We are a small firm that builds robots to order for university and company laboratories. Customers want an indoor service robot that balances on two wheels and has a turning head with two cameras, to try out control and vision software among people.

1. Ten a year, mostly single orders. Build cost up to 15,000 euros each; up to 10,000 euros for all tooling together.
2. It carries 5 kg of the customer's equipment, up to 120 x 120 x 60 mm, on the VESA 100 hole pattern, with 24 V 0.5 A and USB beside it. The customer changes it with one hand tool.
3. It drives at 1.5 m/s, climbs ramps of 1 in 12, and runs 3 hours on a charge at 24 V and 120 W on average.
4. The cameras sit 70 to 110 mm apart and at least 750 mm above the floor. The head turns 90 degrees each way at 90 deg/s, and nods 20 down and 30 up at 60 deg/s.
5. It detects obstacles over at least 120 degrees ahead, at a height under 200 mm.
6. It passes doorways of 850 mm clear width, stands no taller than 1,000 mm and weighs at most 45 kg empty.
7. Emergency stop to IEC 60204-1. From full speed it halts within 1.5 m on a level floor, also when the supply fails, and stays up.
8. Switched off, it stands by itself, also on a 1 in 12 ramp, bears 200 N from a person leaning on its body beside the head, and can be wheeled by hand.
9. Its frame survives running into a kerb at full speed, fully laden.
10. Dry rooms, 5 to 35 °C, with a closed, smooth outside.
11. We have lathes, mills, a router and assembly benches. Suppliers near us do casting, welding, sheet metal, plastics moulding and forming, printing, gears, circuit boards and coating.

The designer's answer:

## What the robot must withstand

I allow 40 kg empty, so 45 kg laden, or 441 N.

- **Ramp:** 441 N / 12 = 37 N, or 2.9 N m a wheel at a 160 mm tyre radius.
- **Catching a lean:** I keep the body's centre at most 250 mm above the axle. A 39 kg laden body leaning 10° needs 39 x 9.81 x 0.25 x sin 10° = 17 N m, or 8.3 N m a wheel. This sizes the drives.
- **Kerb:** the wheels stop dead and the body swings onto its front supports. I take 1,400 N on one support, 1,250 N of it upward, and 900 N forward at the neck.

## Standing and stopping without current

| Choice | Taken | Weighed against it | Why that loses |
|---|---|---|---|
| Support when off | four fixed legs with rollers | motor-driven stand | needs power just when power fails |
| Halt without current | motor windings closed through resistors | spring-applied brakes | lock the wheels, so every power cut becomes the kerb case |
| Wheel support | own axle in two bearings | wheel on the gearbox shaft | 221 N at 50 mm puts 11 N m on the gearbox's own bearings, before any shock |
| Structure | plates and posts inside thin shells | load-bearing shells | hatches cut the load path, and stiff moulded shells exceed the tooling money |
| Head turning | servo beside a hollow spindle | servo on the axis | blocks the way of the head's leads |

The front rollers stand 218 mm from the axle and 115 mm above the floor. They touch at 26.5° of lean, well clear of the 10° used at work, and then bear 175 mm from the tyres' contact. The rear ones stand 248 mm from the axle, for the sake of a hand that leans on the deck's rear edge: they touch at 22.8° and bear 211 mm from the tyres' contact.

The front rollers run on ball bearings. The rear ones are for parking: disc springs press each on a washer with 150 N, for an estimated 12 N of drag. Four give 48 N against 37 N on the ramp.

The stop button gives the controller about 2 s to brake and set the body down; relays then cut every drive. On a power failure the windings work against 3 x 1 ohm a motor, an estimated 7 N m a wheel at full speed. That is 88 N, falling with speed, so the way is 45 x 1.5² / 88 = 1.15 m.

Pushed by hand at 1 m/s, resistors and windings take 58 N x 1 m/s = 58 W, up to about 10 W for each resistor. The resistors are therefore screwed to the floor plate, which cools them.

## Wheel drives

A 0.5 N m motor behind a 25:1 planetary gearbox gives about 11 N m lasting and 22 N m peak, after losses. At 1.5 m/s the motor turns at 2,250 of its 3,000 rpm. The coupling is rated at 12 N m, 24 peak.

The 20 mm axle runs in two 6204 bearings 26 mm apart. With the tyre's middle 57 mm from the inner one, the outer carries 221 x 57 / 26 = 485 N. The housing reaches into the wheel to keep that overhang short.

## A frame that takes the kerb

Each leg is a 26 x 18 mm aluminium bar. At a front leg's outer bolt, 148 mm from the roller, the 8 mm hole leaves 18 x 18 mm: 1,250 x 148 / 972 = 190 MPa, against a yield of 240. A 16 mm bar would reach yield. The rear legs are 30 mm longer and see 1,250 x 178 / 972 = 229 MPa, too near the 240 of 6061, so they are of 7075-T6, which yields at about 500.

The floor plate passes this as twist to the side plates. As a strip 140 mm wide and 8 thick it sees up to 3 x 1,250 x 248 / (140 x 8²) = 104 MPa in shear, at the rear legs; 6 mm would give 185, above the roughly 140 it can take. The top plate is 10 mm, as the four torso posts stand on it; I estimate 125 MPa there.

## Payload and battery

A removable plate carries the VESA pattern 380 mm above the floor. It is loaded on the bench, slides through a rear hatch, hooks in by two tongues and is held by two M4 screws. The hatch cover has two more, for the same 2.5 mm key.

The closed shelf below keeps the customer's screws away from the battery. That pack holds 24 V x 20 Ah = 480 Wh, against 360 needed. It slides 8 mm each way to trim the balance.

## Head and neck

I allow 2 kg for the head. With its centre 50 mm from the nod axis it needs at most 2 x 9.81 x 0.05 = 1.0 N m, against the servo's 2. Turning, 2 kg at 0.1 m reaches 90 deg/s in 0.2 s with 0.16 N m, against 1.5. A 1:1 toothed belt puts the turning servo 90 mm aside. Its pulley has its own bearing, so belt pull stays off the servo.

## Outside skin and the tooling limit

At ten sets a year, injection moulds for shells 496 mm wide can't fit 10,000 euros. I form ABS sheet over raised tools. Front and rear halves share an outline, so base, torso and flanks need three tools for six shells; the openings are routed. The deck, the head's covers and the hatch covers are printed and need no tool.

| Pieces | Material | Process | What it asks of the shape |
|---|---|---|---|
| Floor and top plates | 6061-T6 | laser, then drilled | flat outline |
| Side plates, front legs | 6061-T6 | milled | plain blocks |
| Rear legs | 7075-T6 | milled | plain blocks |
| Bearing housing, motor mount, hub | 6061-T6 | turned | bores and registers on one axis |
| Stub axle | C45 steel | turned, ground | stepped one way for the bearings |
| Posts | 6063-T6 | sawn profile | threads in the ends |
| Shelves, battery tray, payload plate | 5052-H32 | laser, bent | inner radius equal to the 2 mm sheet, 5 mm on the 4 mm plate |
| Base, torso, flanks | ABS | vacuum-formed | one pull direction |
| Deck, hood, face, beak, hatch covers | PA12 | powder-printed | bosses built in |
| Neck housing, spindle, servo carrier | 6061-T6 | turned | bearing seats |
| Yoke arms, cheeks | 6061-T6 | laser, seats machined | dowels set the nod axis |
| Boards | FR4 | etched, soldered | |

Motors, gearboxes, couplings, drives, servos, tyres, rims, battery, computer, cameras and rangefinder are bought.

## Leads

Motor leads stay in the base. Clips in the posts' slots hold looms up the torso. Three head leads pass the spindle's 20 mm bore with 570 mm free, so 90° of turn twists them 160 deg/m. The camera leads cross to the head along the nod axis, so nodding draws no length.

## Building and servicing it

1. Join axles, housings and gearmotors to the side plates, and these to the floor plate.
2. Add legs, drives and braking board; close with the top plate and posts.
3. Fit battery, shelves and electronics, then the finished neck.
4. Put on the base shells, then rollers and wheels; the shells pass over bare legs.
5. Plug in and fit torso shells, payload plate, covers and deck; build the head last.

A lower rear hatch reaches the drives' plugs. Changing the battery means taking off the torso shells and the payload shelf.

## Check against the brief

1. Cost: not costed; parts, work and tools must be priced against both limits before release. Formed shells, shared tools, printed covers and stock profile serve it.
2. Payload: met. The hatch leaves 74 mm above the plate; one key does it. 24 V and USB share one six-pole socket, so USB equipment needs an adapter lead, which must be added to the parts list.
3. Speed, ramp: met. Running time: met, 4 hours by capacity.
4. Cameras: met, 86 mm apart and 845 mm up. Head travel: met, with stops beyond both ends. Speeds: not shown; the drives are set to 90 and 60 deg/s, and the servo's data sheet must confirm these under load.
5. Obstacles: met upright, about 140° through a slot centred at 166 mm. Leaning 10° forward, the beam meets the floor about 0.9 m ahead, short of the stopping distance. Leaning 10° back, it rises past 200 mm about 0.1 m ahead of the rangefinder. This miss in a lean calls for a rangefinder with beams from 10° below to 10° above level; the slot's height and the price have to be worked out, and its sight tested through the window that point 10 asks for, which may throw light back.
6. Width: met, 738 mm over the axle ends. Height: met, 888 mm with the head looking up. Mass: to be tested; I allow 40 kg.
7. Stopping: to be tested; 1.15 m calculated without power, 1.1 m estimated from the button. IEC 60204-1: laid out as a category 1 stop, but not shown; what a single fault in its relays does has to be worked out. Staying up: not shown; the drop onto the front rollers at full speed has to be calculated, and with it the tyres' grip, as braking on those rollers takes weight off the tyres and can lengthen the 1.15 m.
8. Ramp parking: to be tested, 48 N against 37. Leaning: to be tested on the rear rollers, missed on the front ones. On rear legs as short as the front ones, 200 N at the deck's rear edge would tip with 35 N m against 31 holding. The longer ones leave 200 x 0.111 = 22 N m against 392 x 0.128 = 50. They also put less weight on the rear rollers: with the back uphill on the ramp about 97 N instead of 147, and less still if the body's centre lies lower than 250 mm. To hold the empty robot's 33 N these rollers need a grip of at least a third, and the ramp test must show that they have it. A power cut can leave the robot on its front rollers, where 200 N at the deck's front edge tips it, again with 35 N m against 31; the front legs must therefore reach 248 mm too, in 7075-T6. Wheeling by hand: to be tested; at 1 m/s it takes about 58 N plus the gearboxes' drag, with the robot held up on its two wheels.
9. Kerb: to be tested; by calculation the legs and the floor plate stay under yield at the 1,400 N assumed. Still to be calculated are that load itself, the posts with their end screws, and a kerb above 92 mm, which meets the front rollers before the tyres.
10. Dry rooms: met; 5 and 35 °C: to be tested. Closed outside: missed at the rangefinder's slot, the leg holes, the rear vents, the sound holes and the gaps round the torso's hem, round the neck and under the head. There are no seals beyond the bearings' own. An infrared-clear window must shut the slot, and rubber seals the leg holes and hem; the seals' shapes on the curved shells have to be worked out, and the buyer must say whether the vents, sound holes and moving gaps may stay. Window and seals keep cooling air out, so the tests at 35 °C need them in place.
11. Workshops: met by the processes in the table, except for grinding the stub axle; a grinding shop must be found, or the bearing seats finish-turned to k6.

Weak spots that remain:

- If a power cut drops it on its front rollers on a ramp, the windings only slow it, to about 0.6 m/s. A buffer supply must let the controller brake and set it down on its rear rollers, as after the stop button; its capacity has to be worked out, and it adds mass.
- A sill that catches the rollers just after a power cut can still throw it over; the buffer must keep it balanced until it has stopped.
- On a long push in a room at 35 °C the resistors may reach about 140 °C of the 155 allowed, still to be measured.

The model below doesn't have the rangefinder with the wider beams, the window, the seals, the buffer supply, the longer front legs or the adapter lead yet. All of them hold up its release, and so does the buyer's answer on the other openings.

design.py (build123d, millimetres) builds the pieces and their assembly, and ends with product, the parts list, where each made piece names the folder of its shop programs. Its other words: bodies: what moves as one, the first standing still; joins: how the copies of a body hold; joints: a tree, each at 0 in the pose drawn; couples: gears, screws, belts and cables; rolls: how it runs on the floor; cables: drawn only; order: each copy with the way it comes from, and how far; show: about six seconds of the product at work; along: threaded on before the wire is fixed; carries: the load of its use; yearly: how many are made in a year; spec: the ratings, loads, sizes and flows of such a product; drives: what moves each axis; tools: tool points with their payload; balances: it walks, flies, swims or balances; unit: two parts of one bought reducer or screw; tolerances: datums, sizes and fits that matter, by piece. Part 1 of 4:

FILE: design.py
"""Two-wheeled self-balancing service robot with a pan-tilt stereo head. It faces -y; its left side is +x."""

import functools
import math

from build123d import *


# ---------------------------------------------------------------- sizes

# Fasteners
PITCH = {3: 0.5, 4: 0.7, 5: 0.8, 6: 1.0, 8: 1.25, 16: 2.0, 30: 1.5}
CLEAR = {3: 3.4, 4: 4.5, 5: 5.5, 6: 6.6, 8: 9.0}
CAP_HEAD = {3: (5.5, 2.5), 4: (7, 3), 5: (8.5, 4), 6: (10, 5), 8: (13, 6)}  # ISO 4762: head, key
BUTTON_HEAD = {3: (5.7, 2), 4: (7.6, 2.5)}  # ISO 7380: head, key
LOCKNUT = {5: (8, 4.7, 6.2), 6: (10, 5.2, 7), 8: (13, 6.8, 9.2), 16: (24, 14.8, 19.6)}  # ISO 7040: flats, thread, height
WASHER = {5: (5.3, 10, 1), 8: (8.4, 16, 1.6), 16: (17, 30, 3)}  # ISO 7089
THICK_WASHER = (4.3, 12, 1.6)  # DIN 7349, which bridges a slot
WIDE_WASHER = (4.3, 15, 1)  # on the shells: 0.8 N m on an M4 puts 6.5 MPa on the plastic
SUNK_HEAD = 6.72  # ISO 10642 M3
PILLAR = {3: (5.5, 6, 7), 4: (7, 8, 9)}  # hexagon spacers: flats, outside thread, inside thread
CLINCH_HOLE, BOARD_POST_D, BOARD_POST_L, INSERT_D, INSERT_L = 5.4, 4.2, 10, 4, 4
SPIGOT_PLAY, CHAMFER, FINE_CHAMFER, PAINT = 0.05, 0.5, 0.3, 0.04
SEAT_FIT = -0.02  # N7 round the outer ring of a bearing in aluminium
DOWEL_D, DOWEL_L, DOWEL_FIT = 5, 14, -0.02  # ISO 2338 m6, pressed into a hole reamed under size
SMALL_DOWEL_D, SMALL_DOWEL_L, DOWEL_SLOT = 3, 8, 1  # of two dowels, one enters a round hole and one a slot
SMALL_DOWEL_DEPTH = SMALL_DOWEL_L / 2 + 1
PORT_RIM, PORT_DEPTH = 2, 4  # the keyed sockets of bought units

# Wheels
TYRE_R, TYRE_W, WHEEL_X = 160, 86, 300
AXLE_Z = TYRE_R
TREAD_R, TREAD_W = 153, 72
LUGS, LUG_GAP, LUG_DEPTH, CENTRE_RIB = 44, 6, 6, 18
RIM_R, RIM_LIP, RIM_HALF, RIM_T = 76, 12, 28, 2  # 6-inch split rim
RIM_CIRCLE, BEAD_R = 80, 74.4  # four M8; the tyre's beads are stretched onto the rim
RIM_BOLT_CIRCLE, RIM_BOLT_ROOM = 84, 11  # four M6 hold the halves together; their heads lie in the hub's flange
VALVE_R, VALVE_D, VALVE_L = 67, 8, 42
HUB_X, HUB_L, HUB_D, HUB_FLANGE_D, HUB_FLANGE_T = 288, 70, 62, 104, 10
NUT_RECESS_D, NUT_RECESS = 44, 13
AXLE_TIP_X = 369

# Wheel drive, stations along the axle
WHEEL_BEARING = (20, 47, 14)  # 6204, with C3 clearance, as both its rings are pressed
AXLE_D, HOUSING_BORE, WHEEL_BEARING_W = WHEEL_BEARING
AXLE_SPACER_D, AXLE_SPACER_L = 27, 12
OUTER_BEARING_X = HUB_X - AXLE_SPACER_L - WHEEL_BEARING_W
INNER_BEARING_X = OUTER_BEARING_X - AXLE_SPACER_L - WHEEL_BEARING_W
AXLE_X, AXLE_STUB_D, AXLE_STUB_L, AXLE_COLLAR_D = 199, 16, 20, 26
BEARING_FIT, HUB_FIT = 0.012, -0.02  # k6 under the bearings, a slip fit in the hub
AXLE_THREAD, AXLE_RELIEF_D, AXLE_RELIEF = 16, 13, 4
NUT_SEAT_X = HUB_X + HUB_L - NUT_RECESS
HUB_KEY, HUB_KEY_X = (6, 36, 3.5), 316  # DIN 6885: width, length, depth in the shaft
STUB_KEY, STUB_KEY_X = (5, 14, 3), AXLE_X + AXLE_STUB_L / 2
KEYWAY_TO, KEYSEAT_FIT = 12.8, -0.02  # keyseats P9
END_FLOAT = 0.15
CIRCLIP_T, CIRCLIP_GROOVE_D, CIRCLIP_GROOVE_W = 1.75, 49.5, 1.85  # DIN 472, 47
HOUSING_D, HOUSING_LIP_D, HOUSING_LIP, HOUSING_SPIGOT = 62, 41, 3, 3
FLANGE_D, FLANGE_CIRCLE, HOUSING_FLANGE_T, MOUNT_FLANGE_T = 96, 82, 8, 6
GEARBOX_X, GEARBOX_D, GEARBOX_L, GEARBOX_RATIO = 167, 60, 66, 25
GEARBOX_SPIGOT, GEARBOX_CIRCLE, GEARBOX_SHAFT_D, GEARBOX_SHAFT_L = 40, 52, 14, 28  # 60 mm class flange
COUPLING_D, COUPLING_L, CLAMP_W, CLAMP_SCREW = 44, 38, 14, (-14, 7)
COUPLING_X = AXLE_X + AXLE_STUB_L - COUPLING_L
CLAMPS_X = (COUPLING_X + CLAMP_W / 2, COUPLING_X + COUPLING_L - CLAMP_W / 2)  # each screw under a window of the motor mount
MOUNT_D, MOUNT_WALL, MOUNT_PORT_W, MOUNT_PORT_FLOOR = 70, 8, 10, 22
MOTOR_D, MOTOR_L, MOTOR_FLANGE_T, MOTOR_HOLES, MOTOR_SPIGOT = 57, 80, 6, 47.14, 38  # NEMA 23 flange
MOTOR_SHAFT_D, MOTOR_SHAFT_L, ROTOR_D, ROTOR_L, ENCODER_D, ENCODER_L = 8, 20, 28, 54, 42, 18
MOTOR_X = GEARBOX_X - GEARBOX_L

# Chassis
FLOOR_Z, FLOOR_T, TOP_PLATE_Z, TOP_PLATE_T = 106, 8, 220, 10
SIDE_X, SIDE_T, SIDE_HALF = 232, 12, 70
PLATE_X, PLATE_Y, FLOOR_FRONT = SIDE_X + SIDE_T - 0.5, 82, 64
PLATFORM_Z = TOP_PLATE_Z + TOP_PLATE_T
EDGE_SCREW_Y, EDGE_THREAD, DOWEL_Y, KEY_HOLE_D = 54, 14, 34, 8
END_WALL_SCREWS = [(24, 54), (61, 34), (61, -20)]
HOUSING_X = SIDE_X - HOUSING_FLANGE_T
POST, POST_X, POST_Y = 20, 110, 70  # 20 x 20 slotted profile on 220 x 140
POST_SLOT, POST_CORE, POST_WALL, POST_THREAD = 6, 8, 1.8, 17
GROMMET_HOLE, GROMMET_BORE = 22, 18
GROMMETS = [(140, 60), (-140, 60), (-140, -60)]

# Legs
LEG_X, LEG_W, LEG_T, ROLLER_Y, PARKING_Y = 190, 26, 18, 218, 248  # the rear legs reach further, for a hand on the deck's rear edge
LEG_HEEL_Y, LEG_BOLTS_Y = 22, (34, 70)
ROLLER_Z = FLOOR_Z + LEG_T / 2
ROLLER_D, ROLLER_W, ROLLER_SHIM = 45, 22, 1.5
ROLLER_BEARING, ROLLER_FIT = (8, 22, 7), -0.08  # 608
PIN_D, PIN_L, PIN_THREAD_L, PIN_PLAY = 8, 94, 13, 0.04
PARKING_BORE, FRICTION_WASHER = 8.1, (8.2, 18, ROLLER_SHIM)
DISC_SPRING, DISC_SPRING_FREE, DISC_SPRING_FITTED = (8.2, 16, 0.4), 0.9, 0.55  # DIN 2093 C 16: bore, outside, thickness; heights

# Shells, formed from ABS sheet
WALL, DRAFT, SEAM = 3.2, 3, 0.4
DRUM_R, DRUM_Z, BASE_X = 108, 168, 248
END_WALL_T = BASE_X - SIDE_X - SIDE_T
BELLY_MID, BELLY_RISE, BELLY_FULL = 175, 225, 0.64
INNER_FULLER = 0.0006  # keeps the wall even round the corners of a section
BELLY = [(0, 186, 131), (56, 181, 131), (112, 165, 129), (168, 134, 124), (224, 97, 105)]  # x, depth, drop under BELLY_MID
SHOULDER = [(204, 262, 208), (226, 250, 183), (248, 239, 163), (270, 226, 147), (292, 209, 136)]  # z, half width, depth
SHOULDER_FULL, CREASE_R, BLEND_R = 0.56, 10, 20
SLOT_L, SLOT_H, SLOT_Z = 310, 46, 166
NIB_PITCH, NIB_H, NIB_R, NIB_BLEND = 92, 2.5, 3, 8.5  # three nibs on the slot's lower edge; their roots have the router's radius
LEG_HOLE_D, LEG_HOLE_Z = 50, 106
HEM_Z, HEM_X, HEM_Y, HEM_FULL = 263, 210, 165, 0.55
TOP_Z, TOP_X, TOP_Y, TOP_FULL = 712, 152, 122, 0.62
SIDE_FLAT, CROWN_R = 48, 860
SIDE_TAPER, CHEST_TAPER = (HEM_X - TOP_X) / (TOP_Z - HEM_Z), (HEM_Y - TOP_Y) / (TOP_Z - HEM_Z)
HEM_ARC = [(62, HEM_Z), (150, 280), (212, 306)]
NOTCH_X, NOTCH_H, NOTCH_R = 51, 8, 12
START_Z, START_SIZE, START_D = 596, 24, 16
SOUND_Z, SOUND_D, SOUND_PITCH, PANEL_PLAY = 626, 1.5, 6, 0.5
STOP_Z, MAIN_Z, CHARGE_Z, SWITCH_D, CHARGE_D = 622, 330, 495, 22, 16  # on the back
SWITCH_PEG_D, SWITCH_PEG_AT = 3, 17  # keeps the main switch from turning
VENT_L, VENT_W, VENT_Z, VENT_PITCH, VENTS = 120, 6, 555, 14, 5
HATCH, HATCH_R, BASE_HATCH_Z, PAYLOAD_HATCH_Z, HATCH_SCREW_X = (192, 80), 12, 160, 414, 107  # on the back
COVER, COVER_T, COVER_GAP, COVER_PAD, COVER_LIP, COVER_PLAY = (238, 96), 2.8, 0.6, 4.5, 3, 0.8
HATCH_INSERT, HATCH_INSERT_HOLE = (5.8, 3, 8, 1), 5.6  # knurled body and flange: diameter, length
FLANK = [(318, 38, 4), (413, 44, 9), (443, 46, 19), (672, 46, 19), (692, 44, 4.5)]  # z, half width, height off the torso
FLANK_WALL, FLANK_R, FLANK_SLOPE, FLANK_RIM, FLANK_FOOT = 3, 9, 10, -1.2, -14
FLANK_POST_L = FLANK[2][2] - FLANK_WALL - 2 * WIDE_WASHER[2]
DECK_T, DECK_GAP, DECK_SKIRT, DECK_HOLE_D, DECK_SCREWS, DECK_POST_L = 3, 1, 25, 98, 42, 30
WINDOW_X, WINDOW_Y, WINDOW_W, WINDOW_L, WINDOW_T, WINDOW_SUNK = 114, 9, 46, 78, 2, 1.5
DISPLAY_SEAT, DISPLAY_HOLES = 9, 84

# Torso frame and equipment
SHEET_T, SHEET_R = 2, 2
SHELVES = {"lower": (480, -1), "upper": (580, 1)}  # top face, tabs down or up
SHELF_Y, SHELF_FLANGE, SHELF_FLANGE_X, SHELF_SCREW_DROP = POST_Y - POST / 2, 22, 124, 14
TAB_Y, TAB_W, TAB_L, TAB_ROOT, TAB_HOLE_AT = 24, 32, 19, 8, 10
PAYLOAD_Z, PAYLOAD_X, PAYLOAD_Y = PAYLOAD_HATCH_Z - HATCH[1] / 2 + 2, POST_X - POST / 2, POST_Y + POST / 2
PAYLOAD_HOLES, PAYLOAD_SINK_D = [(x, y) for x in (-50, 50) for y in (-50, 50)], 9.2  # VESA 100, for ISO 10642 M4 from below
PAYLOAD_PLATE_W, PAYLOAD_PLATE_T, PAYLOAD_PLATE_R, PAYLOAD_PLAY, PAYLOAD_SOCKET_X = 140, 4, 5, 0.5, 136
TONGUE_X, TONGUE_W, TONGUE_L, TONGUE_TAPER, PAYLOAD_LIP_H = 45, 30, 13, 5, 16
CLEAT_X, CLEAT_W, CLEAT_H, CLEAT_SCREW_Z, WING_Z, WING_HOLE_D = 82, 22, 29, 20, 11, 5
BATTERY, BATTERY_PAD_T, BATTERY_SQUEEZE = (176, 140, 120), 10, 3.2
TRAY_X, TRAY_EAR, TRAY_R, TRAY_LIP, TRAY_TRIM, TRAY_SCREW_X, TRAY_SCREW_Y = 120, 44, 5, 16, 8, 109, 20
BATTERY_Z = PLATFORM_Z + SHEET_T + BATTERY_PAD_T - BATTERY_SQUEEZE
STRAP_WINDOW = (120, 44, 8)
DRIVE, DRIVE_AT, DRIVE_HOLES = (116, 34, 62), (92, 61), [(-48, 0), (48, 0)]
IMU, IMU_HOLES = (44, 44, 16), [(-17, -17), (17, 17)]
SCANNER, SCANNER_Y, SCANNER_HOLES = (50, 50, 70), -96, [(-20, 0), (20, 0)]
COMPUTER, COMPUTER_HOLES = (170, 104, 52), [(x, y) for x in (-70, 70) for y in (-37.5, 37.5)]
RADIO, RADIO_X, RADIO_HOLES = (36, 60, 18), -125, [(0, -22), (0, 22)]
FOOT_T = 3
CONTACTOR, CONTACTOR_AT, CONTACTOR_HOLES = (40, 40, 52), (166, 12), [(-26, 0), (26, 0)]
FUSE, FUSE_AT, FUSE_HOLES = (56, 40, 26), (166, -42), [(-34, 0), (34, 0)]
DIODE, DIODE_AT, DIODE_HOLES = (30, 22, 18), (-182, 60), [(-20, 0), (20, 0)]
RESISTOR, RESISTOR_AT, RESISTOR_HOLES = (28, 50, 16), (-168, 0), [(-9, -31), (9, 31)]
BOARD, BOARD_X, BOARD_HOLES = (100, 80, 1.6), 68, [(x, y) for x in (-45, 45) for y in (-35, 35)]
BOARD_R, BOARD_HOLE_D = 3, 3.2
BRAKING_BOARD, BRAKING_BOARD_Y, BRAKING_BOARD_HOLES = (100, 56, BOARD[2]), 108, [(x, y) for x in (-45, 45) for y in (-23, 23)]
BRAKING_BOARD_Z, BRAKING_PLUGS = FLOOR_Z + BOARD_POST_L, {"left": (22, -21), "right": (-22, -21), "coil": (0, 0)}
FLOOR_TAIL = (70, 138)  # half width, depth: it carries the braking board, and cools the winding resistors beside it
TO220, TO220_TAB_T, TO220_TAB_END, TO220_HOLE_D = (8.8, 10.1, 4.5), 1.3, 2.5, 3.6  # JEDEC TO-220: body; tab
TO220_FOOT, TO220_BEND, TO220_LEAD, TO220_PITCH, TO220_LEAD_HOLE = 12.5, 15.5, (0.4, 0.8), 5.08, 1.1  # the body's foot and the leads' bend count from the screw
WINDING_RESISTOR_X, WINDING_RESISTOR_PITCH = 62, 12
CLIPS = [(1, 545), (2, 545), (3, 545), (4, 545), (2, 420), (3, 420)]  # post, height
BOARD_Z = SHELVES["upper"][0] - SHEET_T + BOARD_POST_L
POWER_PLUGS = {"battery": (42, 20), "computer": (40, -18), "payload": (45.5, -5), "coil": (28, 34), "torque off": (19, 34), "stop": (8.5, 34), "charger": (-2, 34),
               "scanner": (4, -34), "pan servo": (-25.5, 34), "tilt servo": (-25.5, -34), "link": (-43, 16)}
CONTROL_PLUGS = {"link": (43, 16), "bus": (-43, -18), "radio": (-43, 16), "computer": (-22, -33), "display": (24, -33), "start": (2, -33)}

# Neck
NECK_PLATE_Z, NECK_PLATE_T, NECK_PLATE = 650, 5, (264, 164)
NECK_Z = NECK_PLATE_Z + NECK_PLATE_T
PAN_BEARING = (30, 42, 7)  # 6806
SPINDLE_D, NECK_BORE, PAN_BEARING_W = PAN_BEARING
NECK_D, NECK_H, NECK_LIP_D, NECK_CIRCLE, NECK_THREAD, PAN_SPACER_D, PAN_SPACER_L = 76, 45, 38, 60, 10, 33.5, 27
SPINDLE_Z, SPINDLE_BORE, SPINDLE_FLANGE_D, SPINDLE_FLANGE_T, SPINDLE_TOP = 623, 20, 56, 8, 716
SPINDLE_FIT, SPINDLE_THREAD_L, SPINDLE_RELIEF_D, SPINDLE_RELIEF = -0.014, 8, 27.7, 4  # g6; M30 x 1.5
PAN_KEY, PAN_KEY_Z, PAN_KEYWAY_TO, SPINDLE_NUT = (4, 12, 2.5), 643, 16.8, (45, 7)  # DIN 6885; KM6
COLLAR_D, COLLAR_Z, COLLAR_TOP, COLLAR_SPIGOT_D, COLLAR_SPIGOT = 80, 702, 730, 30, 2
YOKE_SCREWS = [(x, y) for x in (-8, 8) for y in (-20, 20)]
PAN_RANGE, PAN_STOP, STOP_PIN_R, STOP_GROOVE_W, STOP_GROOVE = 90, 95, 33, 6, 6
PULLEY_TEETH, BELT_PITCH, BELT_W, BELT_T, BELT_TEETH, BELT_Z = 36, 5, 9, 1.7, 72, 632  # HTD 5M
PULLEY_R = PULLEY_TEETH * BELT_PITCH / (2 * math.pi) - 0.57
PULLEY_SPAN, BELT_ADJUST = (BELT_TEETH - PULLEY_TEETH) * BELT_PITCH / 2, 2
SERVO, SERVO_NOSE, SERVO_HOLES = (40, 60, 38), 15, [(x, y) for x in (-15, 15) for y in (-28, -41)]
HORN_D, HORN_H, HORN_CIRCLE, HORN_BOSS_D, SERVO_PILOT_D, SERVO_PILOT = 24, 9, 16, 6, 28, 2.5
SERVO_CARRIER_D, SERVO_CARRIER_T, SERVO_CARRIER_HOLES = 98, 6, [(x, y) for x in (-24, 24) for y in (-36, 36)]
PULLEY_SEAT, PULLEY_FLOOR, PULLEY_WEB = (BELT_W - PAN_BEARING_W) / 2, 0.5, 4.5  # the servo pulley's own bearing lies in the middle of the belt

# Yoke and head; heights count from the tilt axis
TILT_Z, TILT_DOWN, TILT_UP, TILT_OVER = 800, 20, 30, 3
ARM_X, ARM_T, ARM_BACK, ARM_SCREW_Y, ARM_DOWEL_Y = 53, 5, 24, 14, 21.5
YOKE_BASE_Y, YOKE_BASE_T, ARM_THREAD = 26, 8, 9
TILT_BEARING = (8, 16, 5)  # F688
PIVOT_FIT, TILT_SEAT_FIT = 0.008, 0.02  # the inner ring is pressed on, the outer ring floats along the axis
TILT_FLANGE_D, TILT_FLANGE_T = 18, 1.1
PIVOT_COLLAR_D, PIVOT_SPIGOT, PIVOT_RELIEF_D, PIVOT_RELIEF = 10, 3, 3.8, 1.5
BUFFER_R, BUFFER_ANGLE, BUFFER_D, BUFFER_L, BUFFER_SLOT = 21, -45, 8, 8, 9.5
CHIN_W, CHIN_FOOT_W, CHIN_T, CHIN_START = 124, 117, 1.5, (-47, 11)
CHIN_LEGS = [10, (90, 12), 12, (20, 90), 2, (70, 12), 10]
CHIN_SCREW_AT, CHIN_THREAD = 5, 6
CHEEK_X, CHEEK_T = ARM_X + HORN_H, 4
EYE_X, EYE_Z, EYE_D, EYE_BORE, EYE_T, EYE_SPIGOT_D, EYE_SPIGOT = 43, 45, 48, 37, 3.5, 41, 5
BAR_Y, BAR_T, BAR_H, BAR_SCREW_Z, BAR_DOWEL_Z, BAR_THREAD = -12, 6, 38, 14, 8, 7
CAMERA, CAMERA_BOSS_D, CAMERA_HOLE = (36, 36, 26), 28, 15  # C-mount
LENS_D, LENS_L, GLASS_D = 36, 23, 26
FACE_Y, FACE_R, FACE_Z, FACE_T, FACE_LIP, SOCKET_D, SOCKET_Y = -33, 400, 20, 2.5, 7, 54, -33.5
MOUTH_Z, MOUTH_GAP, BROW_R, BROW_T = 6, 3.5, 28, 4.4
MUZZLE_R, MUZZLE_FOOT, MUZZLE_X, MUZZLE_PLAY = 45, -17, 67, 2.5  # a drum about the tilt axis, 3 behind the chin plate's edge at any tilt
FACE_SCREWS = [(x, EYE_Z + z) for x in (-11, 11) for z in (-11, 11)]
BEAK = [(0, 8), (7, 8), (8.5, 26), (17, 35), (17.5, 39), (13, 38), (4, 33), (2.5, 40), (0, 40)]
BEAK_T, BEAK_PEG_D, BEAK_PEGS_Z = 3.5, 4, (15, 26)
HOOD_MID, HOOD_DROP, HOOD_FULL, HOOD_T = -15, 80, 0.76, 4
HOOD = [(-30, 96, 98), (-12, 97, 100), (8, 96, 99), (28, 92, 95), (46, 83, 87), (58, 71, 75), (66, 56, 60)]  # y, half width, rise
HOOD_HEM = [(-40, -47), (5, -47), (70, -15)]
EAR_X, EAR_Z, EAR_D, HOOD_SCREWS_Y = 95, 30, 20, (4, 18)

# The head's loom: both camera leads and the tilt servo's, clamped on each side of each joint
HEAD_LEAD_D, LOOM_D = 4, 8.8
P_CLIP_W, P_CLIP_WALL, P_CLIP_TAB_T = 9, 1.5, 1.2  # DIN 3016, rubber-lined, M4
SHELF_CLIP, YOKE_CLIP_X, HEAD_CLIP_X = (-48, -35), -24, 6  # under the upper shelf, on the yoke's base, behind the camera bar
PAN_LOOP_X, PAN_LOOP_Y, PAN_LOOP_Z, TILT_LOOP_X = (-100, 56), 38, 552, -45


# ---------------------------------------------------------------- drawing aids

UP, DOWN = (Align.CENTER, Align.CENTER, Align.MIN), (Align.CENTER, Align.CENTER, Align.MAX)
BOTH = (1, -1)
CORNERS = [(x, y) for y in (-1, 1) for x in BOTH]


def tan(angle):
    return math.tan(math.radians(angle))


def polar(radius, angle):
    return radius * math.cos(math.radians(angle)), radius * math.sin(math.radians(angle))


def circle_of(diameter, count, first=0):
    return [polar(diameter / 2, first + 360 * k / count) for k in range(count)]


def moved(points, by):
    return [(x + by[0], y + by[1]) for x, y in points]


def quartered(points):
    """A closed outline from its first quadrant."""
    half = points + [(-x, y) for x, y in reversed(points)]
    return half + [(-x, -y) for x, y in half]


def facing(origin, way):
    return Plane(origin=origin, z_dir=way).location


def bore(diameter, depth):
    """A hole down from each current location."""
    Cylinder(diameter / 2, depth, align=DOWN, mode=Mode.SUBTRACT)


def tapped(size, depth):
    """A blind thread, with its tap drill three pitches deeper."""
    bore(size, depth)
    bore(size - PITCH[size], depth + 3 * PITCH[size])


def dowel_holes(points, diameter):
    """The seats of two dowels that stand in a line along x or y: a round hole, and a slot that points at it."""
    with BuildSketch() as holes:
        with Locations(points[0]):
            Circle(diameter / 2)
        with Locations(points[1]):
            SlotCenterToCenter(DOWEL_SLOT, diameter, rotation=90 * (points[0][0] == points[1][0]))
    return holes.sketch


def clip_rise(held):
    """From the face under a P-clip to the middle of what it holds."""
    return held / 2 + P_CLIP_WALL


def clip_reach(held):
    """From there across to its screw."""
    return clip_rise(held) + P_CLIP_W / 2 + 1


def rounded(points, radius):
    with BuildSketch() as outline:
        with BuildLine():
            FilletPolyline(*points, radius=radius, close=True)
        make_face()
    return outline.sketch


def half_section(outside, inside=(), edge=CHAMFER):
    """The section of a turned piece on z = 0: steps of (diameter, up to z), outside corners chamfered."""
    def stairs(steps):
        return [(d / 2, z) for (d, top), low in zip(steps, [0] + [top for _, top in steps]) for z in (low, top)]

    points = stairs(outside) + stairs(inside or [(0, outside[-1][1])])[::-1]
    corners = []
    for a, b, c in zip(points[-1:] + points, points, points[1:] + points[:1]):
        back, on = Vector(a) - Vector(b), Vector(c) - Vector(b)
        size = min(edge, 0.45 * back.length, 0.45 * on.length)
        if size and b[0] and on.cross(back).Z > 0:
            corners += [Vector(b) + way.normalized() * size for way in (back, on)]
        else:
            corners.append(Vector(b))
    with BuildSketch(Plane.XZ) as section:
        Polygon(*corners, align=None)
    return section.sketch


def bent_line(start, heading, legs, thickness, depth=0):
    """One face of a bent strip. legs: lengths and (angle, inner radius); the metal lies to the left."""
    way = Vector(polar(1, heading))
    point = Vector(start) + Vector(polar(depth, heading + 90))
    with BuildLine() as line:
        for leg in legs:
            if isinstance(leg, tuple):
                edge = JernArc(point, way, leg[1] + (thickness - depth if leg[0] > 0 else depth), leg[0])
            else:
                edge = Line(point, point + way * leg)
            point, way = edge @ 1, edge % 1
    return line.edges(), point


def strip(start, heading, legs, thickness):
    (right, right_end), (left, left_end) = (bent_line(start, heading, legs, thickness, depth) for depth in (0, thickness))
    with BuildSketch() as section:
        with BuildLine():
            add([*right, *left])
            Line(start, Vector(start) + Vector(polar(thickness, heading + 90)))
            Line(right_end, left_end)
        make_face()
    return section.sketch


def half_oval(left, right, depth, full, flat=0, draft=DRAFT):
    """Half of an oval on the x axis, bulging toward -y; its sides lean in by the draft and run straight for flat."""
    with BuildSketch() as outline:
        with BuildLine():
            for end in (-left, right):
                lean = math.copysign(tan(draft), end)
                knee, grip = (end - lean * flat, -flat), flat + full * (depth - flat)
                Bezier(knee, (end - lean * grip, -grip), (full * knee[0], -depth), (0, -depth))
                if flat:
                    Line((end, 0), knee)
            Line((-left, 0), (right, 0))
        make_face()
    return outline.sketch


def inset(rows, wall):
    """The rows of a loft, one wall further in, square to its slope."""
    out = []
    for k, row in enumerate(rows):
        a, b, c = rows[min(max(k - 1, 0), len(rows) - 3):][:3]
        shares = [(2 * row[0] - q[0] - r[0]) / ((p[0] - q[0]) * (p[0] - r[0])) for p, q, r in ((a, b, c), (b, c, a), (c, a, b))]
        slopes = [sum(share * v for share, v in zip(shares, values)) for values in zip(a[1:], b[1:], c[1:])]
        out.append((row[0], *(v - wall * math.hypot(1, slope) for v, slope in zip(row[1:], slopes))))
    return out


# ---------------------------------------------------------------- base shells

@functools.cache
def base_body(wall=0.0, past=0.0):
    """The front half of the base: a drum along the axle, and a bowed belly under a hollow shoulder."""
    belly = inset([(-x, *rest) for x, *rest in BELLY[:0:-1]] + BELLY, wall)
    rows = inset(SHOULDER, wall)
    if past:
        rows.append(tuple(b + (b - a) * past / (rows[-1][0] - rows[-2][0]) for a, b in zip(*rows[-2:])))
    plans = [Plane.XY.offset(z) * half_oval(half, half, depth, SHOULDER_FULL) for z, half, depth in rows]
    with BuildPart() as shoulder:
        loft(plans[:len(SHOULDER)])
        extrude(plans[0], amount=rows[0][0], dir=(0, 0, -1))
        if past:
            loft(plans[-2:])
    with BuildPart() as body:
        loft([Plane((x, 0, BELLY_MID), (0, 0, -1), (1, 0, 0)) * half_oval(BELLY_RISE - wall, drop, depth, BELLY_FULL + INNER_FULLER * wall) for x, depth, drop in belly])
        add(shoulder.part, mode=Mode.INTERSECT)
        fillet([edge for edge in body.edges() if edge.center().Y < -SHOULDER[2][2]], CREASE_R - wall)
        with BuildSketch(Plane.YZ):
            with Locations((0, DRUM_Z)):
                Circle(DRUM_R - wall)
            split(bisect_by=Plane.YZ, keep=Keep.BOTTOM)
        extrude(amount=BASE_X + past, both=True)
        fillet([edge for edge in body.edges(Select.NEW) if edge.center().Y < -WALL], BLEND_R + wall)
    return body.part


@functools.cache
def base_shell():
    with BuildPart() as shell:
        add(base_body())
        add(base_body(WALL, 5), mode=Mode.SUBTRACT)
        split(bisect_by=Plane.XZ.offset(SEAM / 2))
        with BuildSketch(Plane.XZ):
            with Locations((LEG_X, LEG_HOLE_Z), (-LEG_X, LEG_HOLE_Z)):
                Circle(LEG_HOLE_D / 2)
        extrude(amount=BASE_X, mode=Mode.SUBTRACT)
    return shell.part


def slot_outline():
    sill = SLOT_Z - SLOT_H / 2
    with BuildSketch() as outline:
        with Locations((0, SLOT_Z)):
            SlotOverall(SLOT_L, SLOT_H)
        with Locations(*((k * NIB_PITCH, sill + NIB_H - NIB_R) for k in (-1, 0, 1))):
            Circle(NIB_R, mode=Mode.SUBTRACT)
        fillet([v for v in outline.vertices() if v.Y < SLOT_Z and abs(v.X) < NIB_PITCH + NIB_R], NIB_BLEND)
    return outline.sketch


def make_base_front():
    with BuildPart() as shell:
        add(base_shell())
        extrude(Plane.XZ * slot_outline(), amount=BASE_X, dir=(0, -1, 0), mode=Mode.SUBTRACT)
    return shell.part


def hatch_outline(z, size=HATCH, inward=0.0):
    """A hatch or its cover, seen from outside."""
    with BuildSketch(Plane.XZ) as outline:
        with Locations((0, z)):
            RectangleRounded(size[0] - 2 * inward, size[1] - 2 * inward, HATCH_R - inward)
    return outline.sketch


def hatch_seats(body, z):
    """The two screws beside a hatch, on the outside of its shell; z points out."""
    rays = [Axis((side * HATCH_SCREW_X, 0, z), (0, -1, 0)) for side in BOTH]
    return [facing(*min(body.find_intersection_points(ray), key=lambda hit: hit[0].Y)) for ray in rays]


def open_hatch(body, z):
    extrude(hatch_outline(z), amount=BASE_X, mode=Mode.SUBTRACT)
    with Locations(*(seat * Pos(Z=1) for seat in hatch_seats(body, z))):
        bore(HATCH_INSERT_HOLE, WALL + 2)


def hatch_cover(body, z):
    """A cover that follows its shell, with a lip that enters the hatch and a pad under each screw."""
    with BuildPart() as skin:
        extrude(hatch_outline(z, COVER), amount=BASE_X)
        add(Pos(Y=-COVER_GAP - COVER_T) * body, mode=Mode.INTERSECT)
        add(Pos(Y=-COVER_GAP) * body, mode=Mode.SUBTRACT)
    with BuildPart() as cover:
        extrude(hatch_outline(z, inward=COVER_PLAY), amount=BASE_X)
        extrude(hatch_outline(z, inward=COVER_PLAY + COVER_T), amount=BASE_X, mode=Mode.SUBTRACT)
        add(Pos(Y=-COVER_GAP - COVER_T / 2) * body, mode=Mode.INTERSECT)
        add(Pos(Y=COVER_LIP) * body, mode=Mode.SUBTRACT)
        add(skin.part)
        with Locations(*(seat * Pos(Z=PAINT) for seat in hatch_seats(body, z))):
            Cylinder(WIDE_WASHER[1] / 2 + 1, COVER_PAD, align=UP)
            Cylinder(CLEAR[5] / 2, COVER_PAD, align=UP, mode=Mode.SUBTRACT)
    return cover.part


def make_base_rear():  # its hatch gives a hand the drives' plugs and the inertial unit
    with BuildPart() as shell:
        add(base_shell())
        open_hatch(base_body(), BASE_HATCH_Z)
    return shell.part


def make_base_cover():
    return hatch_cover(base_body(), BASE_HATCH_Z)


def make_end_wall():  # bonded into each end of a base shell
    with BuildPart() as wall:
        with BuildSketch():
            with Locations((0, DRUM_Z - AXLE_Z)):
                Circle(DRUM_R - WALL - 0.1)
            split(bisect_by=Plane.YZ.offset(SEAM / 2))
            Circle(HOUSING_D / 2 + 1, mode=Mode.SUBTRACT)
            with Locations(*END_WALL_SCREWS):
                Circle(CLEAR[5] / 2, mode=Mode.SUBTRACT)
        extrude(amount=END_WALL_T / 2, both=True)
    return wall.part


# ---------------------------------------------------------------- torso shells

def torso_size(z, wall=0.0):
    """Half width at the seam, depth and fullness of the torso at that height."""
    up = z - HEM_Z
    return (HEM_X - up * SIDE_TAPER - wall * math.hypot(1, SIDE_TAPER, tan(DRAFT)), HEM_Y - up * CHEST_TAPER - wall * math.hypot(1, CHEST_TAPER),
            HEM_FULL + up * (TOP_FULL - HEM_FULL) / (TOP_Z - HEM_Z))


@functools.cache
def torso_body(wall=0.0, past=5.0):
    sizes = {z: torso_size(z, wall) for z in (HEM_Z - past, TOP_Z + past)}
    with BuildPart() as body:
        loft([Plane.XY.offset(z) * half_oval(half, half, depth, full, SIDE_FLAT) for z, (half, depth, full) in sizes.items()], ruled=True)
    return body.part


def torso_outline():
    """The trim line seen from the front: a hem that rises to the sides, with a notch, and a crowned top."""
    (x0, z0), (x1, z1), (x2, z2) = HEM_ARC
    top = TOP_Z - CROWN_R + math.sqrt(CROWN_R**2 - x2**2)
    with BuildSketch() as outline:
        with BuildLine():
            FilletPolyline((-x0, z0), (-NOTCH_X, z0 + NOTCH_H), (NOTCH_X, z0 + NOTCH_H), (x0, z0), radius=NOTCH_R)
            for side in BOTH:
                ThreePointArc((side * x0, z0), (side * x1, z1), (side * x2, z2))
                Line((side * x2, z2), (side * x2, top))
            ThreePointArc((-x2, top), (0, TOP_Z), (x2, top))
        make_face()
    return outline.sketch


def chest(z, x=0):
    """A place on the outside of a torso shell, near its middle line; z points out."""
    return Plane((x, -torso_size(z)[1], z), (1, 0, 0), (0, -1, CHEST_TAPER)).location


def chest_sag(z, x):
    """How far the inside of the chest falls back at x from the middle line."""
    half, depth, full = torso_size(z, WALL)
    return (1 - full) * (depth - SIDE_FLAT) * (x / (full * half)) ** 2 / 3


def tab_corner(shelf, side, way):
    """Where a shelf's tab meets the flat side of the torso: the corner of its outer faces, and the side's normal."""
    top, turn = SHELVES[shelf]
    z = top - SHEET_T * (turn > 0)
    return Vector(side * (torso_size(z, WALL)[0] - TAB_Y * tan(DRAFT)), way * TAB_Y, z), Vector(side, way * tan(DRAFT), SIDE_TAPER).normalized()


def tab_bend(shelf):
    """The angle of a shelf's tabs, and how far from the corner their bend begins."""
    angle = 90 + SHELVES[shelf][1] * math.degrees(math.asin(tab_corner(shelf, 1, 1)[1].Z))
    return angle, (SHEET_R + SHEET_T) * tan(angle / 2)


def shell_seat(shelf, side, way):
    """The screw in a tab, on the inside of the torso; z points out."""
    corner, normal = tab_corner(shelf, side, way)
    along = (Vector(0, 0, 1) - normal * normal.Z).normalized() * SHELVES[shelf][1]
    return facing(corner + along * (tab_bend(shelf)[1] + TAB_HOLE_AT), normal)


@functools.cache
def torso_shell():
    with BuildPart() as shell:
        add(torso_body())
        add(torso_body(WALL, 10), mode=Mode.SUBTRACT)
        extrude(Plane.XZ.offset(SEAM / 2) * torso_outline(), amount=2 * HEM_Y, dir=(0, -1, 0), mode=Mode.INTERSECT)
        with Locations(*(shell_seat(shelf, side, -1) * Pos(Z=WALL + 1) for shelf in SHELVES for side in BOTH)):
            bore(CLEAR[4], WALL + 2)
    return shell.part


SOUND_HOLES = [(0, 0), *circle_of(2 * SOUND_PITCH, 6)]
BACK_PANEL = [(STOP_Z, SWITCH_D), (MAIN_Z, SWITCH_D), (CHARGE_Z, CHARGE_D)]
VENT_LEVELS = [VENT_Z + (k - (VENTS - 1) / 2) * VENT_PITCH for k in range(VENTS)]


def make_torso_front():
    with BuildPart() as shell:
        add(torso_shell())
        with Locations(chest(START_Z) * Pos(Z=1)):
            bore(START_D + PANEL_PLAY, WALL + 3)
        with Locations(chest(SOUND_Z) * Pos(Z=1)):
            with Locations(*SOUND_HOLES):
                bore(SOUND_D, WALL + 3)
    return shell.part


def make_torso_rear():
    with BuildPart() as shell:
        add(torso_shell())
        for z, diameter in BACK_PANEL:
            with Locations(chest(z) * Pos(Z=1)):
                bore(diameter + PANEL_PLAY, WALL + 3)
        with Locations(chest(MAIN_Z) * Pos(0, SWITCH_PEG_AT, 1)):
            bore(SWITCH_PEG_D + PANEL_PLAY, WALL + 3)
        with BuildSketch(Plane.XZ):
            with Locations(*((0, z) for z in VENT_LEVELS)):
                SlotOverall(VENT_L, VENT_W)
        extrude(amount=HEM_Y, mode=Mode.SUBTRACT)
        open_hatch(torso_body(), PAYLOAD_HATCH_Z)
    return shell.part


def make_payload_cover():
    return hatch_cover(torso_body(), PAYLOAD_HATCH_Z)


FLANK_PLANE = Plane((torso_size(FLANK[0][0])[0], 0, FLANK[0][0]), (0, 1, 0), (1, 0, SIDE_TAPER))


@functools.cache
def flank_body(wall=0.0, past=0.0):
    """A raised panel along y, roofed like the side of the torso that it covers."""
    roof = tan(DRAFT) / math.hypot(1, SIDE_TAPER)
    rows = [((z - FLANK[0][0]) * math.hypot(1, SIDE_TAPER), half, high) for z, half, high in FLANK]
    slopes = [(b[2] - a[2]) / (b[0] - a[0]) for a, b in zip(rows, rows[1:])]
    rows[0] = (-past, rows[0][1], rows[0][2] - past * slopes[0])
    rows[-1] = (rows[-1][0] + past, rows[-1][1], rows[-1][2] + past * slopes[-1])
    sections = []
    for (y, half, high), before, after in zip(rows, slopes[:1] + slopes, slopes + slopes[-1:]):
        mitre = (math.atan(before) + math.atan(after)) / 2
        drop = wall / math.cos(math.atan(before) - mitre)
        if before != after:
            y, drop = y + drop * math.sin(mitre), drop * math.cos(mitre)
        else:
            drop = wall * math.hypot(1, before)
        ridge, half = (high - drop) * math.hypot(1, roof), half - wall * math.hypot(1, tan(FLANK_SLOPE))
        eave = (half - ridge * tan(FLANK_SLOPE)) / (1 - roof * tan(FLANK_SLOPE))
        foot = half - FLANK_FOOT * tan(FLANK_SLOPE)
        with BuildSketch(Plane.XZ.offset(-y)) as section:
            Polygon((foot, FLANK_FOOT), (eave, ridge - eave * roof), (0, ridge), (-eave, ridge - eave * roof), (-foot, FLANK_FOOT), align=None)
            fillet([v for v in section.vertices() if v.Y > FLANK_FOOT + 1 and abs(v.X) > 1], FLANK_R - wall)
        sections.append(section.sketch)
    with BuildPart() as body:
        loft(sections, ruled=True)
    return body.part


def flank_seats():
    return [FLANK_PLANE.location.inverse() * shell_seat(shelf, 1, way) * Pos(Z=WALL + FLANK[2][2]) for shelf in SHELVES for way in BOTH]


def make_flank():
    with BuildPart() as flank:
        add(flank_body())
        add(flank_body(FLANK_WALL, 1), mode=Mode.SUBTRACT)
        split(bisect_by=Plane.XY.offset(FLANK_RIM))
        with Locations(*(seat * Pos(Z=1) for seat in flank_seats())):
            bore(CLEAR[5], FLANK_WALL + 2)
    return flank.part


# ---------------------------------------------------------------- deck

WINDOW_TILT = math.degrees(math.asin(WINDOW_X / CROWN_R))
WINDOW_PLACE = Pos(0, WINDOW_Y, -CROWN_R) * Rot(0, WINDOW_TILT, 0) * Pos(Z=CROWN_R)
DECK_FOOT = NECK_Z + DECK_POST_L - TOP_Z
DECK_SCREW_SEAT = DECK_FOOT + 8
DECK_PILLARS = [(x * DECK_SCREWS, y * DECK_SCREWS) for x, y in CORNERS]
DECK_IN_PRINTER = Rot(Z=45) * Rot(Y=90)  # on its end, from corner to corner


def deck_plan(inward=0.0):
    half = torso_size(TOP_Z - TOP_X**2 / (2 * CROWN_R), WALL + DECK_GAP + inward)[0]
    _, depth, full = torso_size(TOP_Z, WALL + DECK_GAP + inward)
    front = half_oval(half, half, depth, full, SIDE_FLAT)
    with BuildSketch() as plan:
        add([front, Rot(Z=180) * front])
    return plan.sketch


def crown(below=0.0):
    with BuildSketch(Plane.XZ) as section:
        with Locations((0, -CROWN_R)):
            Circle(CROWN_R - below)
    return section.sketch


def make_deck():
    with BuildPart() as room:  # skirt and ribs
        extrude(deck_plan(DECK_T), amount=3 * DECK_SKIRT, dir=(0, 0, -1))
        extrude(crown(DECK_T), amount=2 * TOP_Y, both=True, mode=Mode.INTERSECT)
        with BuildSketch():
            Circle(DECK_HOLE_D / 2 + DECK_T)
            with Locations((0, 60), (0, -60)):
                Rectangle(2 * TOP_X, DECK_T)
            with Locations((DECK_SCREWS, 0), (-DECK_SCREWS, 0)):
                Rectangle(DECK_T, 2 * TOP_Y)
        extrude(amount=-3 * DECK_SKIRT, mode=Mode.SUBTRACT)
    with BuildPart() as deck:
        extrude(deck_plan(), amount=3 * DECK_SKIRT, dir=(0, 0, -1))
        extrude(crown(), amount=2 * TOP_Y, both=True, mode=Mode.INTERSECT)
        extrude(crown(DECK_SKIRT - 1), amount=2 * TOP_Y, both=True, mode=Mode.SUBTRACT)
        add(room.part, mode=Mode.SUBTRACT)
        with Locations(*((x, y, DECK_FOOT) for x, y in DECK_PILLARS)):
            Cylinder(7, 0.5 - DECK_T - DECK_FOOT, align=UP)
        with Locations(WINDOW_PLACE * Pos(Z=-1.5)):
            Box(WINDOW_W + 5, WINDOW_L + 5, 4.5, align=DOWN)
            with Locations(*((0, y * DISPLAY_HOLES / 2) for y in BOTH)):
                Cylinder(4.5, DISPLAY_SEAT - 1.5, align=DOWN)
        extrude(WINDOW_PLACE * Pos(Z=1) * rounded(quartered([(WINDOW_W / 2 + 0.3, WINDOW_L / 2 + 0.3)]), 3), amount=-1 - WINDOW_SUNK - WINDOW_T, mode=Mode.SUBTRACT)
        with Locations(WINDOW_PLACE):
            Box(WINDOW_W - 10, WINDOW_L - 10, 2 * DECK_SKIRT, align=DOWN, mode=Mode.SUBTRACT)
            with Locations(*(facing((0, y * DISPLAY_HOLES / 2, -DISPLAY_SEAT), (0, 0, -1)) for y in BOTH)):
                bore(INSERT_D, INSERT_L + 1.5)
        bore(DECK_HOLE_D, 3 * DECK_SKIRT)
        with Locations(*DECK_PILLARS):
            bore(9, -DECK_SCREW_SEAT)
            bore(CLEAR[4], 3 * DECK_SKIRT)
    with BuildPart() as on_end:
        with Locations(DECK_IN_PRINTER):
            add(deck.part)
    return on_end.part


def make_deck_window():
    with BuildPart() as window:
        extrude(rounded(quartered([(WINDOW_W / 2, WINDOW_L / 2)]), 3), amount=WINDOW_T)
    return window.part


# ---------------------------------------------------------------- head and yoke

def arch(half, rise):
    """A section of the hood, about its widest line."""
    with BuildSketch() as outline:
        with BuildLine():
            for side, way in CORNERS:
                tip = rise if way > 0 else -HOOD_DROP - rise + HOOD[1][2]
                Bezier((side * half, 0), (side * half, HOOD_FULL * tip), (side * HOOD_FULL * half, tip), (0, tip))
        make_face()
    return Pos(0, HOOD_MID) * outline.sketch


def hood_body(rows):
    with BuildPart() as body:
        loft([Plane.XZ.offset(-y) * arch(half, rise) for y, half, rise in rows])
    return body.part


def under_hem():
    with BuildSketch(Plane.YZ) as section:
        with BuildLine():
            FilletPolyline(*HOOD_HEM, radius=60)
            Polyline(HOOD_HEM[-1], (HOOD_HEM[-1][0], -2 * HOOD_DROP), (HOOD_HEM[0][0], -2 * HOOD_DROP), HOOD_HEM[0])
        make_face()
    return section.sketch


def make_hood():
    inner = inset(HOOD, HOOD_T)
    inner[0] = (inner[0][0] - 1, *inner[0][1:])
    ear_y = sum(HOOD_SCREWS_Y) / 2
    with BuildPart() as room:
        add(hood_body(inner))
        split(bisect_by=Plane.XZ.offset(HOOD_T - HOOD[-1][0]))
    with BuildPart() as hood:
        add(hood_body(HOOD))
        add(room.part, mode=Mode.SUBTRACT)
        extrude(under_hem(), amount=2 * EAR_X, both=True, mode=Mode.SUBTRACT)
        for side in BOTH:
            with BuildSketch(Plane.YZ.offset(side * (CHEEK_X + CHEEK_T))):
                with Locations((ear_y, EAR_Z)):
                    SlotCenterToCenter(HOOD_SCREWS_Y[1] - HOOD_SCREWS_Y[0], 11)
            extrude(amount=side * (EAR_X - 6 - CHEEK_X - CHEEK_T))
            with BuildSketch(Plane.YZ.offset(side * EAR_X)):
                with Locations((ear_y, EAR_Z)):
                    SlotCenterToCenter(HOOD_SCREWS_Y[1] - HOOD_SCREWS_Y[0], EAR_D)
            extrude(amount=-side * 9)
            with Locations(*(facing((side * EAR_X, y, EAR_Z), (side, 0, 0)) for y in HOOD_SCREWS_Y)):
                bore(6.5, EAR_X - CHEEK_X - CHEEK_T - 4)
                bore(CLEAR[3], EAR_X - CHEEK_X)
    return hood.part


def beak_outline(play=0.0):
    with BuildSketch() as outline:
        Polygon(*BEAK[1:-1], *((-x, z) for x, z in BEAK[-2:0:-1]), align=None)
        fillet(outline.vertices(), 1.6)
        if play:
            offset(amount=play)
    return outline.sketch

def make_face_plate():
    _, half, rise = inset(HOOD, HOOD_T + 0.5)[0]
    centre = (0, FACE_Y + FACE_R, FACE_Z)
    eyes = [(side * EYE_X, EYE_Z) for side in BOTH]
    with BuildPart() as room:
        extrude(Plane.XZ * arch(half - FACE_T, rise - FACE_T), amount=60)
        with Locations(centre):
            Sphere(FACE_R - FACE_T, mode=Mode.INTERSECT)
    with BuildPart() as muzzle:  # shuts the slot behind the chin plate against fingers; hollow round the yoke's arms
        with BuildSketch(Plane.YZ):
            Circle(MUZZLE_R)
        extrude(amount=MUZZLE_X, both=True)
        with BuildSketch(Plane.YZ):
            Circle(MUZZLE_R - FACE_T)
            with Locations((0, MOUTH_Z)):
                Rectangle(2 * MUZZLE_R, MUZZLE_R, align=(Align.CENTER, Align.MIN), mode=Mode.SUBTRACT)
        extrude(amount=ARM_X + ARM_T + 3, both=True, mode=Mode.SUBTRACT)
        with Locations(centre):
            Sphere(FACE_R - FACE_T / 2, mode=Mode.SUBTRACT)
        split(bisect_by=Plane.XY.offset(MUZZLE_FOOT))
        with BuildSketch(Plane.XZ):
            with Locations(*eyes):
                Circle(EYE_D / 2 + 1)
        extrude(amount=MUZZLE_R, mode=Mode.SUBTRACT)
    with BuildPart() as face:
        extrude(Plane.XZ * arch(half, rise), amount=60)
        with Locations(centre):
            Sphere(FACE_R, mode=Mode.INTERSECT)
            Sphere(FACE_R - FACE_LIP, mode=Mode.SUBTRACT)
        add(room.part, mode=Mode.SUBTRACT)
        with Locations((0, 0, MOUTH_Z)):
            Box(CHIN_W + 2 * MOUTH_GAP, 120, 2 * HOOD_DROP, align=DOWN, mode=Mode.SUBTRACT)
        add(muzzle.part)
        with BuildSketch(Plane.XZ.offset(-SOCKET_Y)):
            with Locations(*eyes):
                Circle(SOCKET_D / 2)
        extrude(amount=-11)
        with Locations(*(facing((x, SOCKET_Y, z), (0, -1, 0)) for x, z in eyes)):  # a raised brow round each eye
            Torus(BROW_R, BROW_T / 2)
        with BuildSketch(Plane.XZ.offset(-SOCKET_Y)):  # seat of the beak
            with Locations((0, sum(BEAK_PEGS_Z) / 2)):
                Rectangle(12, 22)
        extrude(amount=-5)
        extrude(Plane.XZ.offset(-SOCKET_Y) * beak_outline(0.3), amount=MUZZLE_R, dir=(0, -1, 0), mode=Mode.SUBTRACT)
        with Locations(*(facing((x, BAR_Y, z), (0, 1, 0)) for x, z in FACE_SCREWS)):
            Cylinder(4.5, BAR_Y - FACE_Y - 2.2, align=DOWN)
            bore(INSERT_D, 9)
        with Locations(Plane.XZ.offset(-SOCKET_Y)):
            with Locations(*eyes):
                bore(EYE_SPIGOT_D + 0.3, 12)
            with Locations(*((0, z) for z in BEAK_PEGS_Z)):
                bore(BEAK_PEG_D + 0.6, 6)
        split(bisect_by=Plane.XY.offset(HOOD_HEM[0][1]))
    return face.part


def make_beak():
    with BuildPart() as bill:  # its stem rises with the muzzle
        extrude(beak_outline(), amount=MUZZLE_R)
        with Locations((0, 0, SOCKET_Y)):
            Cylinder(MUZZLE_R, 2 * BEAK[1][0] + 6, rotation=(0, 90, 0), mode=Mode.INTERSECT)
    with BuildPart() as beak:
        extrude(beak_outline(), amount=BEAK_T)
        fillet(beak.edges().group_by(Axis.Z)[-1], 1.4)
        add(bill.part)
        with Locations(*((0, z) for z in BEAK_PEGS_Z)):
            Cylinder(BEAK_PEG_D / 2, 4, align=DOWN)
    return beak.part


def make_eye_ring():
    with BuildPart() as ring:
        revolve(half_section([(EYE_SPIGOT_D, EYE_SPIGOT), (EYE_D, EYE_SPIGOT + EYE_T)], [(EYE_BORE, EYE_SPIGOT + EYE_T)]), Axis.Z)
    return ring.part


def chin_point(legs, depth=0):
    return bent_line(CHIN_START, 180, legs, CHIN_T, depth)[1]


def chin_screws(depth=0):
    """The screws in the chin plate's two lips, in the plane of a yoke arm."""
    foot = chin_point(CHIN_LEGS, depth)
    return [((CHIN_START[0] - CHIN_SCREW_AT, CHIN_START[1] - depth), 1), ((foot.X - CHIN_SCREW_AT, foot.Y), -1)]


def make_chin_plate():
    upper, lower = chin_point(CHIN_LEGS[:3]).Y, chin_point(CHIN_LEGS[:4], CHIN_T / 2).Y
    with BuildPart() as chin:
        extrude(Plane.YZ * strip(CHIN_START, 180, CHIN_LEGS, CHIN_T), amount=CHIN_W / 2, both=True)
        with BuildSketch(Plane.XZ):
            side = [(CHIN_FOOT_W / 2, -2 * HOOD_DROP), (CHIN_FOOT_W / 2, lower), (CHIN_W / 2, upper)]
            Polygon(*side, (CHIN_W, upper), (CHIN_W, side[0][1]), align=None)
            mirror(about=Plane.YZ)
        extrude(amount=100, dir=(0, -1, 0), mode=Mode.SUBTRACT)
        with Locations(*(facing((side * (ARM_X + ARM_T / 2), y, z), (0, 0, way)) for side in BOTH for (y, z), way in chin_screws())):
            bore(CLEAR[3], CHIN_T)
    return chin.part


YOKE_FOOT = COLLAR_TOP - TILT_Z
ARM_SCREWS, ARM_DOWELS = ([(side * y, YOKE_FOOT + YOKE_BASE_T / 2) for side in BOTH] for y in (ARM_SCREW_Y, ARM_DOWEL_Y))
MUZZLE_ARC = (180 - TILT_DOWN, 180 - math.degrees(math.asin(MUZZLE_FOOT / MUZZLE_R)) + TILT_DOWN + TILT_OVER)


def arm_chin_seats():
    return [facing((y, z, ARM_T / 2), (0, way, 0)) for (y, z), way in chin_screws(CHIN_T)]


def yoke_arm():
    """What both arms share: the outline, which carries the chin plate, the muzzle's way, and the holes of base, chin and stop pin."""
    front, foot = bent_line(CHIN_START, 180, CHIN_LEGS, CHIN_T, CHIN_T)
    with BuildPart() as arm:
        with BuildSketch():
            with BuildLine():
                add(front)
                FilletPolyline(foot, (-YOKE_BASE_Y, foot.Y), (-YOKE_BASE_Y, YOKE_FOOT), (ARM_BACK + 2, YOKE_FOOT), (ARM_BACK, -8), (11, 18), (-15, 18),
                               (-21, -12), (-44, -12), (CHIN_START[0], CHIN_START[1] - CHIN_T), radius=3.5)
            make_face()
            SlotArc(Edge.make_circle(MUZZLE_R - FACE_T / 2, start_angle=MUZZLE_ARC[0], end_angle=MUZZLE_ARC[1]), FACE_T + 2 * MUZZLE_PLAY, mode=Mode.SUBTRACT)
            add(dowel_holes(ARM_DOWELS, SMALL_DOWEL_D), mode=Mode.SUBTRACT)
            with Locations(*ARM_SCREWS):
                Circle(CLEAR[4] / 2, mode=Mode.SUBTRACT)
            with Locations(polar(BUFFER_R, BUFFER_ANGLE)):
                Circle((DOWEL_D + DOWEL_FIT) / 2, mode=Mode.SUBTRACT)
        extrude(amount=ARM_T, dir=(0, 0, 1))
        with Locations(*arm_chin_seats()):
            tapped(3, CHIN_THREAD)
    return arm.part


def make_servo_arm():
    with BuildPart() as arm:
        add(yoke_arm())
        Hole(SERVO_PILOT_D / 2)
        chamfer(arm.edges().filter_by(GeomType.CIRCLE).filter_by(lambda e: e.is_closed and e.radius > 7).sort_by(Axis.Z)[0], FINE_CHAMFER)
        with Locations(*SERVO_HOLES):
            Hole(CLEAR[3] / 2)
    return arm.part


def make_bearing_arm():
    with BuildPart() as arm:
        add(yoke_arm())
        Hole((TILT_BEARING[1] + TILT_SEAT_FIT) / 2)
        chamfer(arm.edges().filter_by(GeomType.CIRCLE).filter_by(lambda e: e.is_closed and e.radius > 7).sort_by(Axis.Z)[0], FINE_CHAMFER)
    return arm.part


YOKE_CLIP_SCREW = (YOKE_CLIP_X, clip_reach(LOOM_D))


def yoke_base_seats(at):
    return [facing((x * ARM_X, y * at, YOKE_BASE_T / 2), (x, 0, 0)) for x, y in CORNERS]


def make_yoke_base():
    with BuildPart() as base:
        Box(2 * ARM_X, 2 * YOKE_BASE_Y, YOKE_BASE_T, align=UP)
        Hole(COLLAR_SPIGOT_D / 2)
        chamfer(base.edges().filter_by(GeomType.CIRCLE), CHAMFER)
        with Locations(*YOKE_SCREWS):
            Hole(CLEAR[4] / 2)
        with Locations(YOKE_CLIP_SCREW):
            Hole(4 / 2)
        with Locations(*yoke_base_seats(ARM_SCREW_Y)):
            tapped(4, ARM_THREAD)
        with Locations(*yoke_base_seats(ARM_DOWEL_Y)):
            bore(SMALL_DOWEL_D + DOWEL_FIT, SMALL_DOWEL_DEPTH)
    return base.part


BAR_SCREWS, BAR_DOWELS = ([(BAR_Y + BAR_T / 2, EYE_Z - side * z) for side in BOTH] for z in (BAR_SCREW_Z, BAR_DOWEL_Z))
HORN_SCREWS = circle_of(HORN_CIRCLE, 4, 45)
BUFFER_OVER = TILT_OVER - math.degrees((BUFFER_SLOT - BUFFER_D) / 2 / BUFFER_R)
BUFFER_ARC = (BUFFER_ANGLE - TILT_DOWN - BUFFER_OVER, TILT_DOWN + TILT_UP + 2 * BUFFER_OVER)


def make_cheek():
    with BuildPart() as cheek:
        extrude(rounded([(-15, -14), (0, -30), (20, -26), (31, -6), (26, 38), (2, 64), (-15, 64)], 4), amount=CHEEK_T)
        Hole(HORN_BOSS_D / 2)
        with Locations(*HORN_SCREWS, *BAR_SCREWS):
            Hole(CLEAR[3] / 2)
        with Locations(*((y, EAR_Z) for y in HOOD_SCREWS_Y)):
            Hole(3 / 2)
        with BuildSketch():
            SlotArc(Edge.make_circle(BUFFER_R, start_angle=BUFFER_ARC[0], end_angle=sum(BUFFER_ARC)), BUFFER_SLOT)
            add(dowel_holes(BAR_DOWELS, SMALL_DOWEL_D))
        extrude(amount=CHEEK_T, dir=(0, 0, 1), mode=Mode.SUBTRACT)
    return cheek.part


CAMERA_SCREWS = [(x * (EYE_X - CAMERA_HOLE), y * CAMERA_HOLE) for x, y in CORNERS]
HEAD_CLIP_SCREWS = [(side * (HEAD_CLIP_X + clip_reach(HEAD_LEAD_D)), 0) for side in BOTH]


def camera_bar_seats(at):
    return [facing((x * CHEEK_X, y * at, BAR_T / 2), (x, 0, 0)) for x, y in CORNERS]


def make_camera_bar():
    with BuildPart() as bar:
        Box(2 * CHEEK_X, BAR_H, BAR_T, align=UP)
        with Locations((EYE_X, 0), (-EYE_X, 0)):
            Hole(CAMERA_BOSS_D / 2)
        chamfer(bar.edges().filter_by(GeomType.CIRCLE), FINE_CHAMFER)
        with Locations(*CAMERA_SCREWS, *moved(FACE_SCREWS, (0, -EYE_Z))):
            Hole(CLEAR[3] / 2)
        with Locations(*HEAD_CLIP_SCREWS):
            Hole(4 / 2)
        with Locations(*camera_bar_seats(BAR_SCREW_Z)):
            tapped(3, BAR_THREAD)
        with Locations(*camera_bar_seats(BAR_DOWEL_Z)):
            bore(SMALL_DOWEL_D + DOWEL_FIT, SMALL_DOWEL_DEPTH)
    return bar.part


PIVOT_JOURNAL = TILT_BEARING[2] + 0.5
PIVOT_SEAT = PIVOT_JOURNAL + CHEEK_X - ARM_X - ARM_T - TILT_FLANGE_T
PIVOT_L = PIVOT_SEAT + CHEEK_T + 9
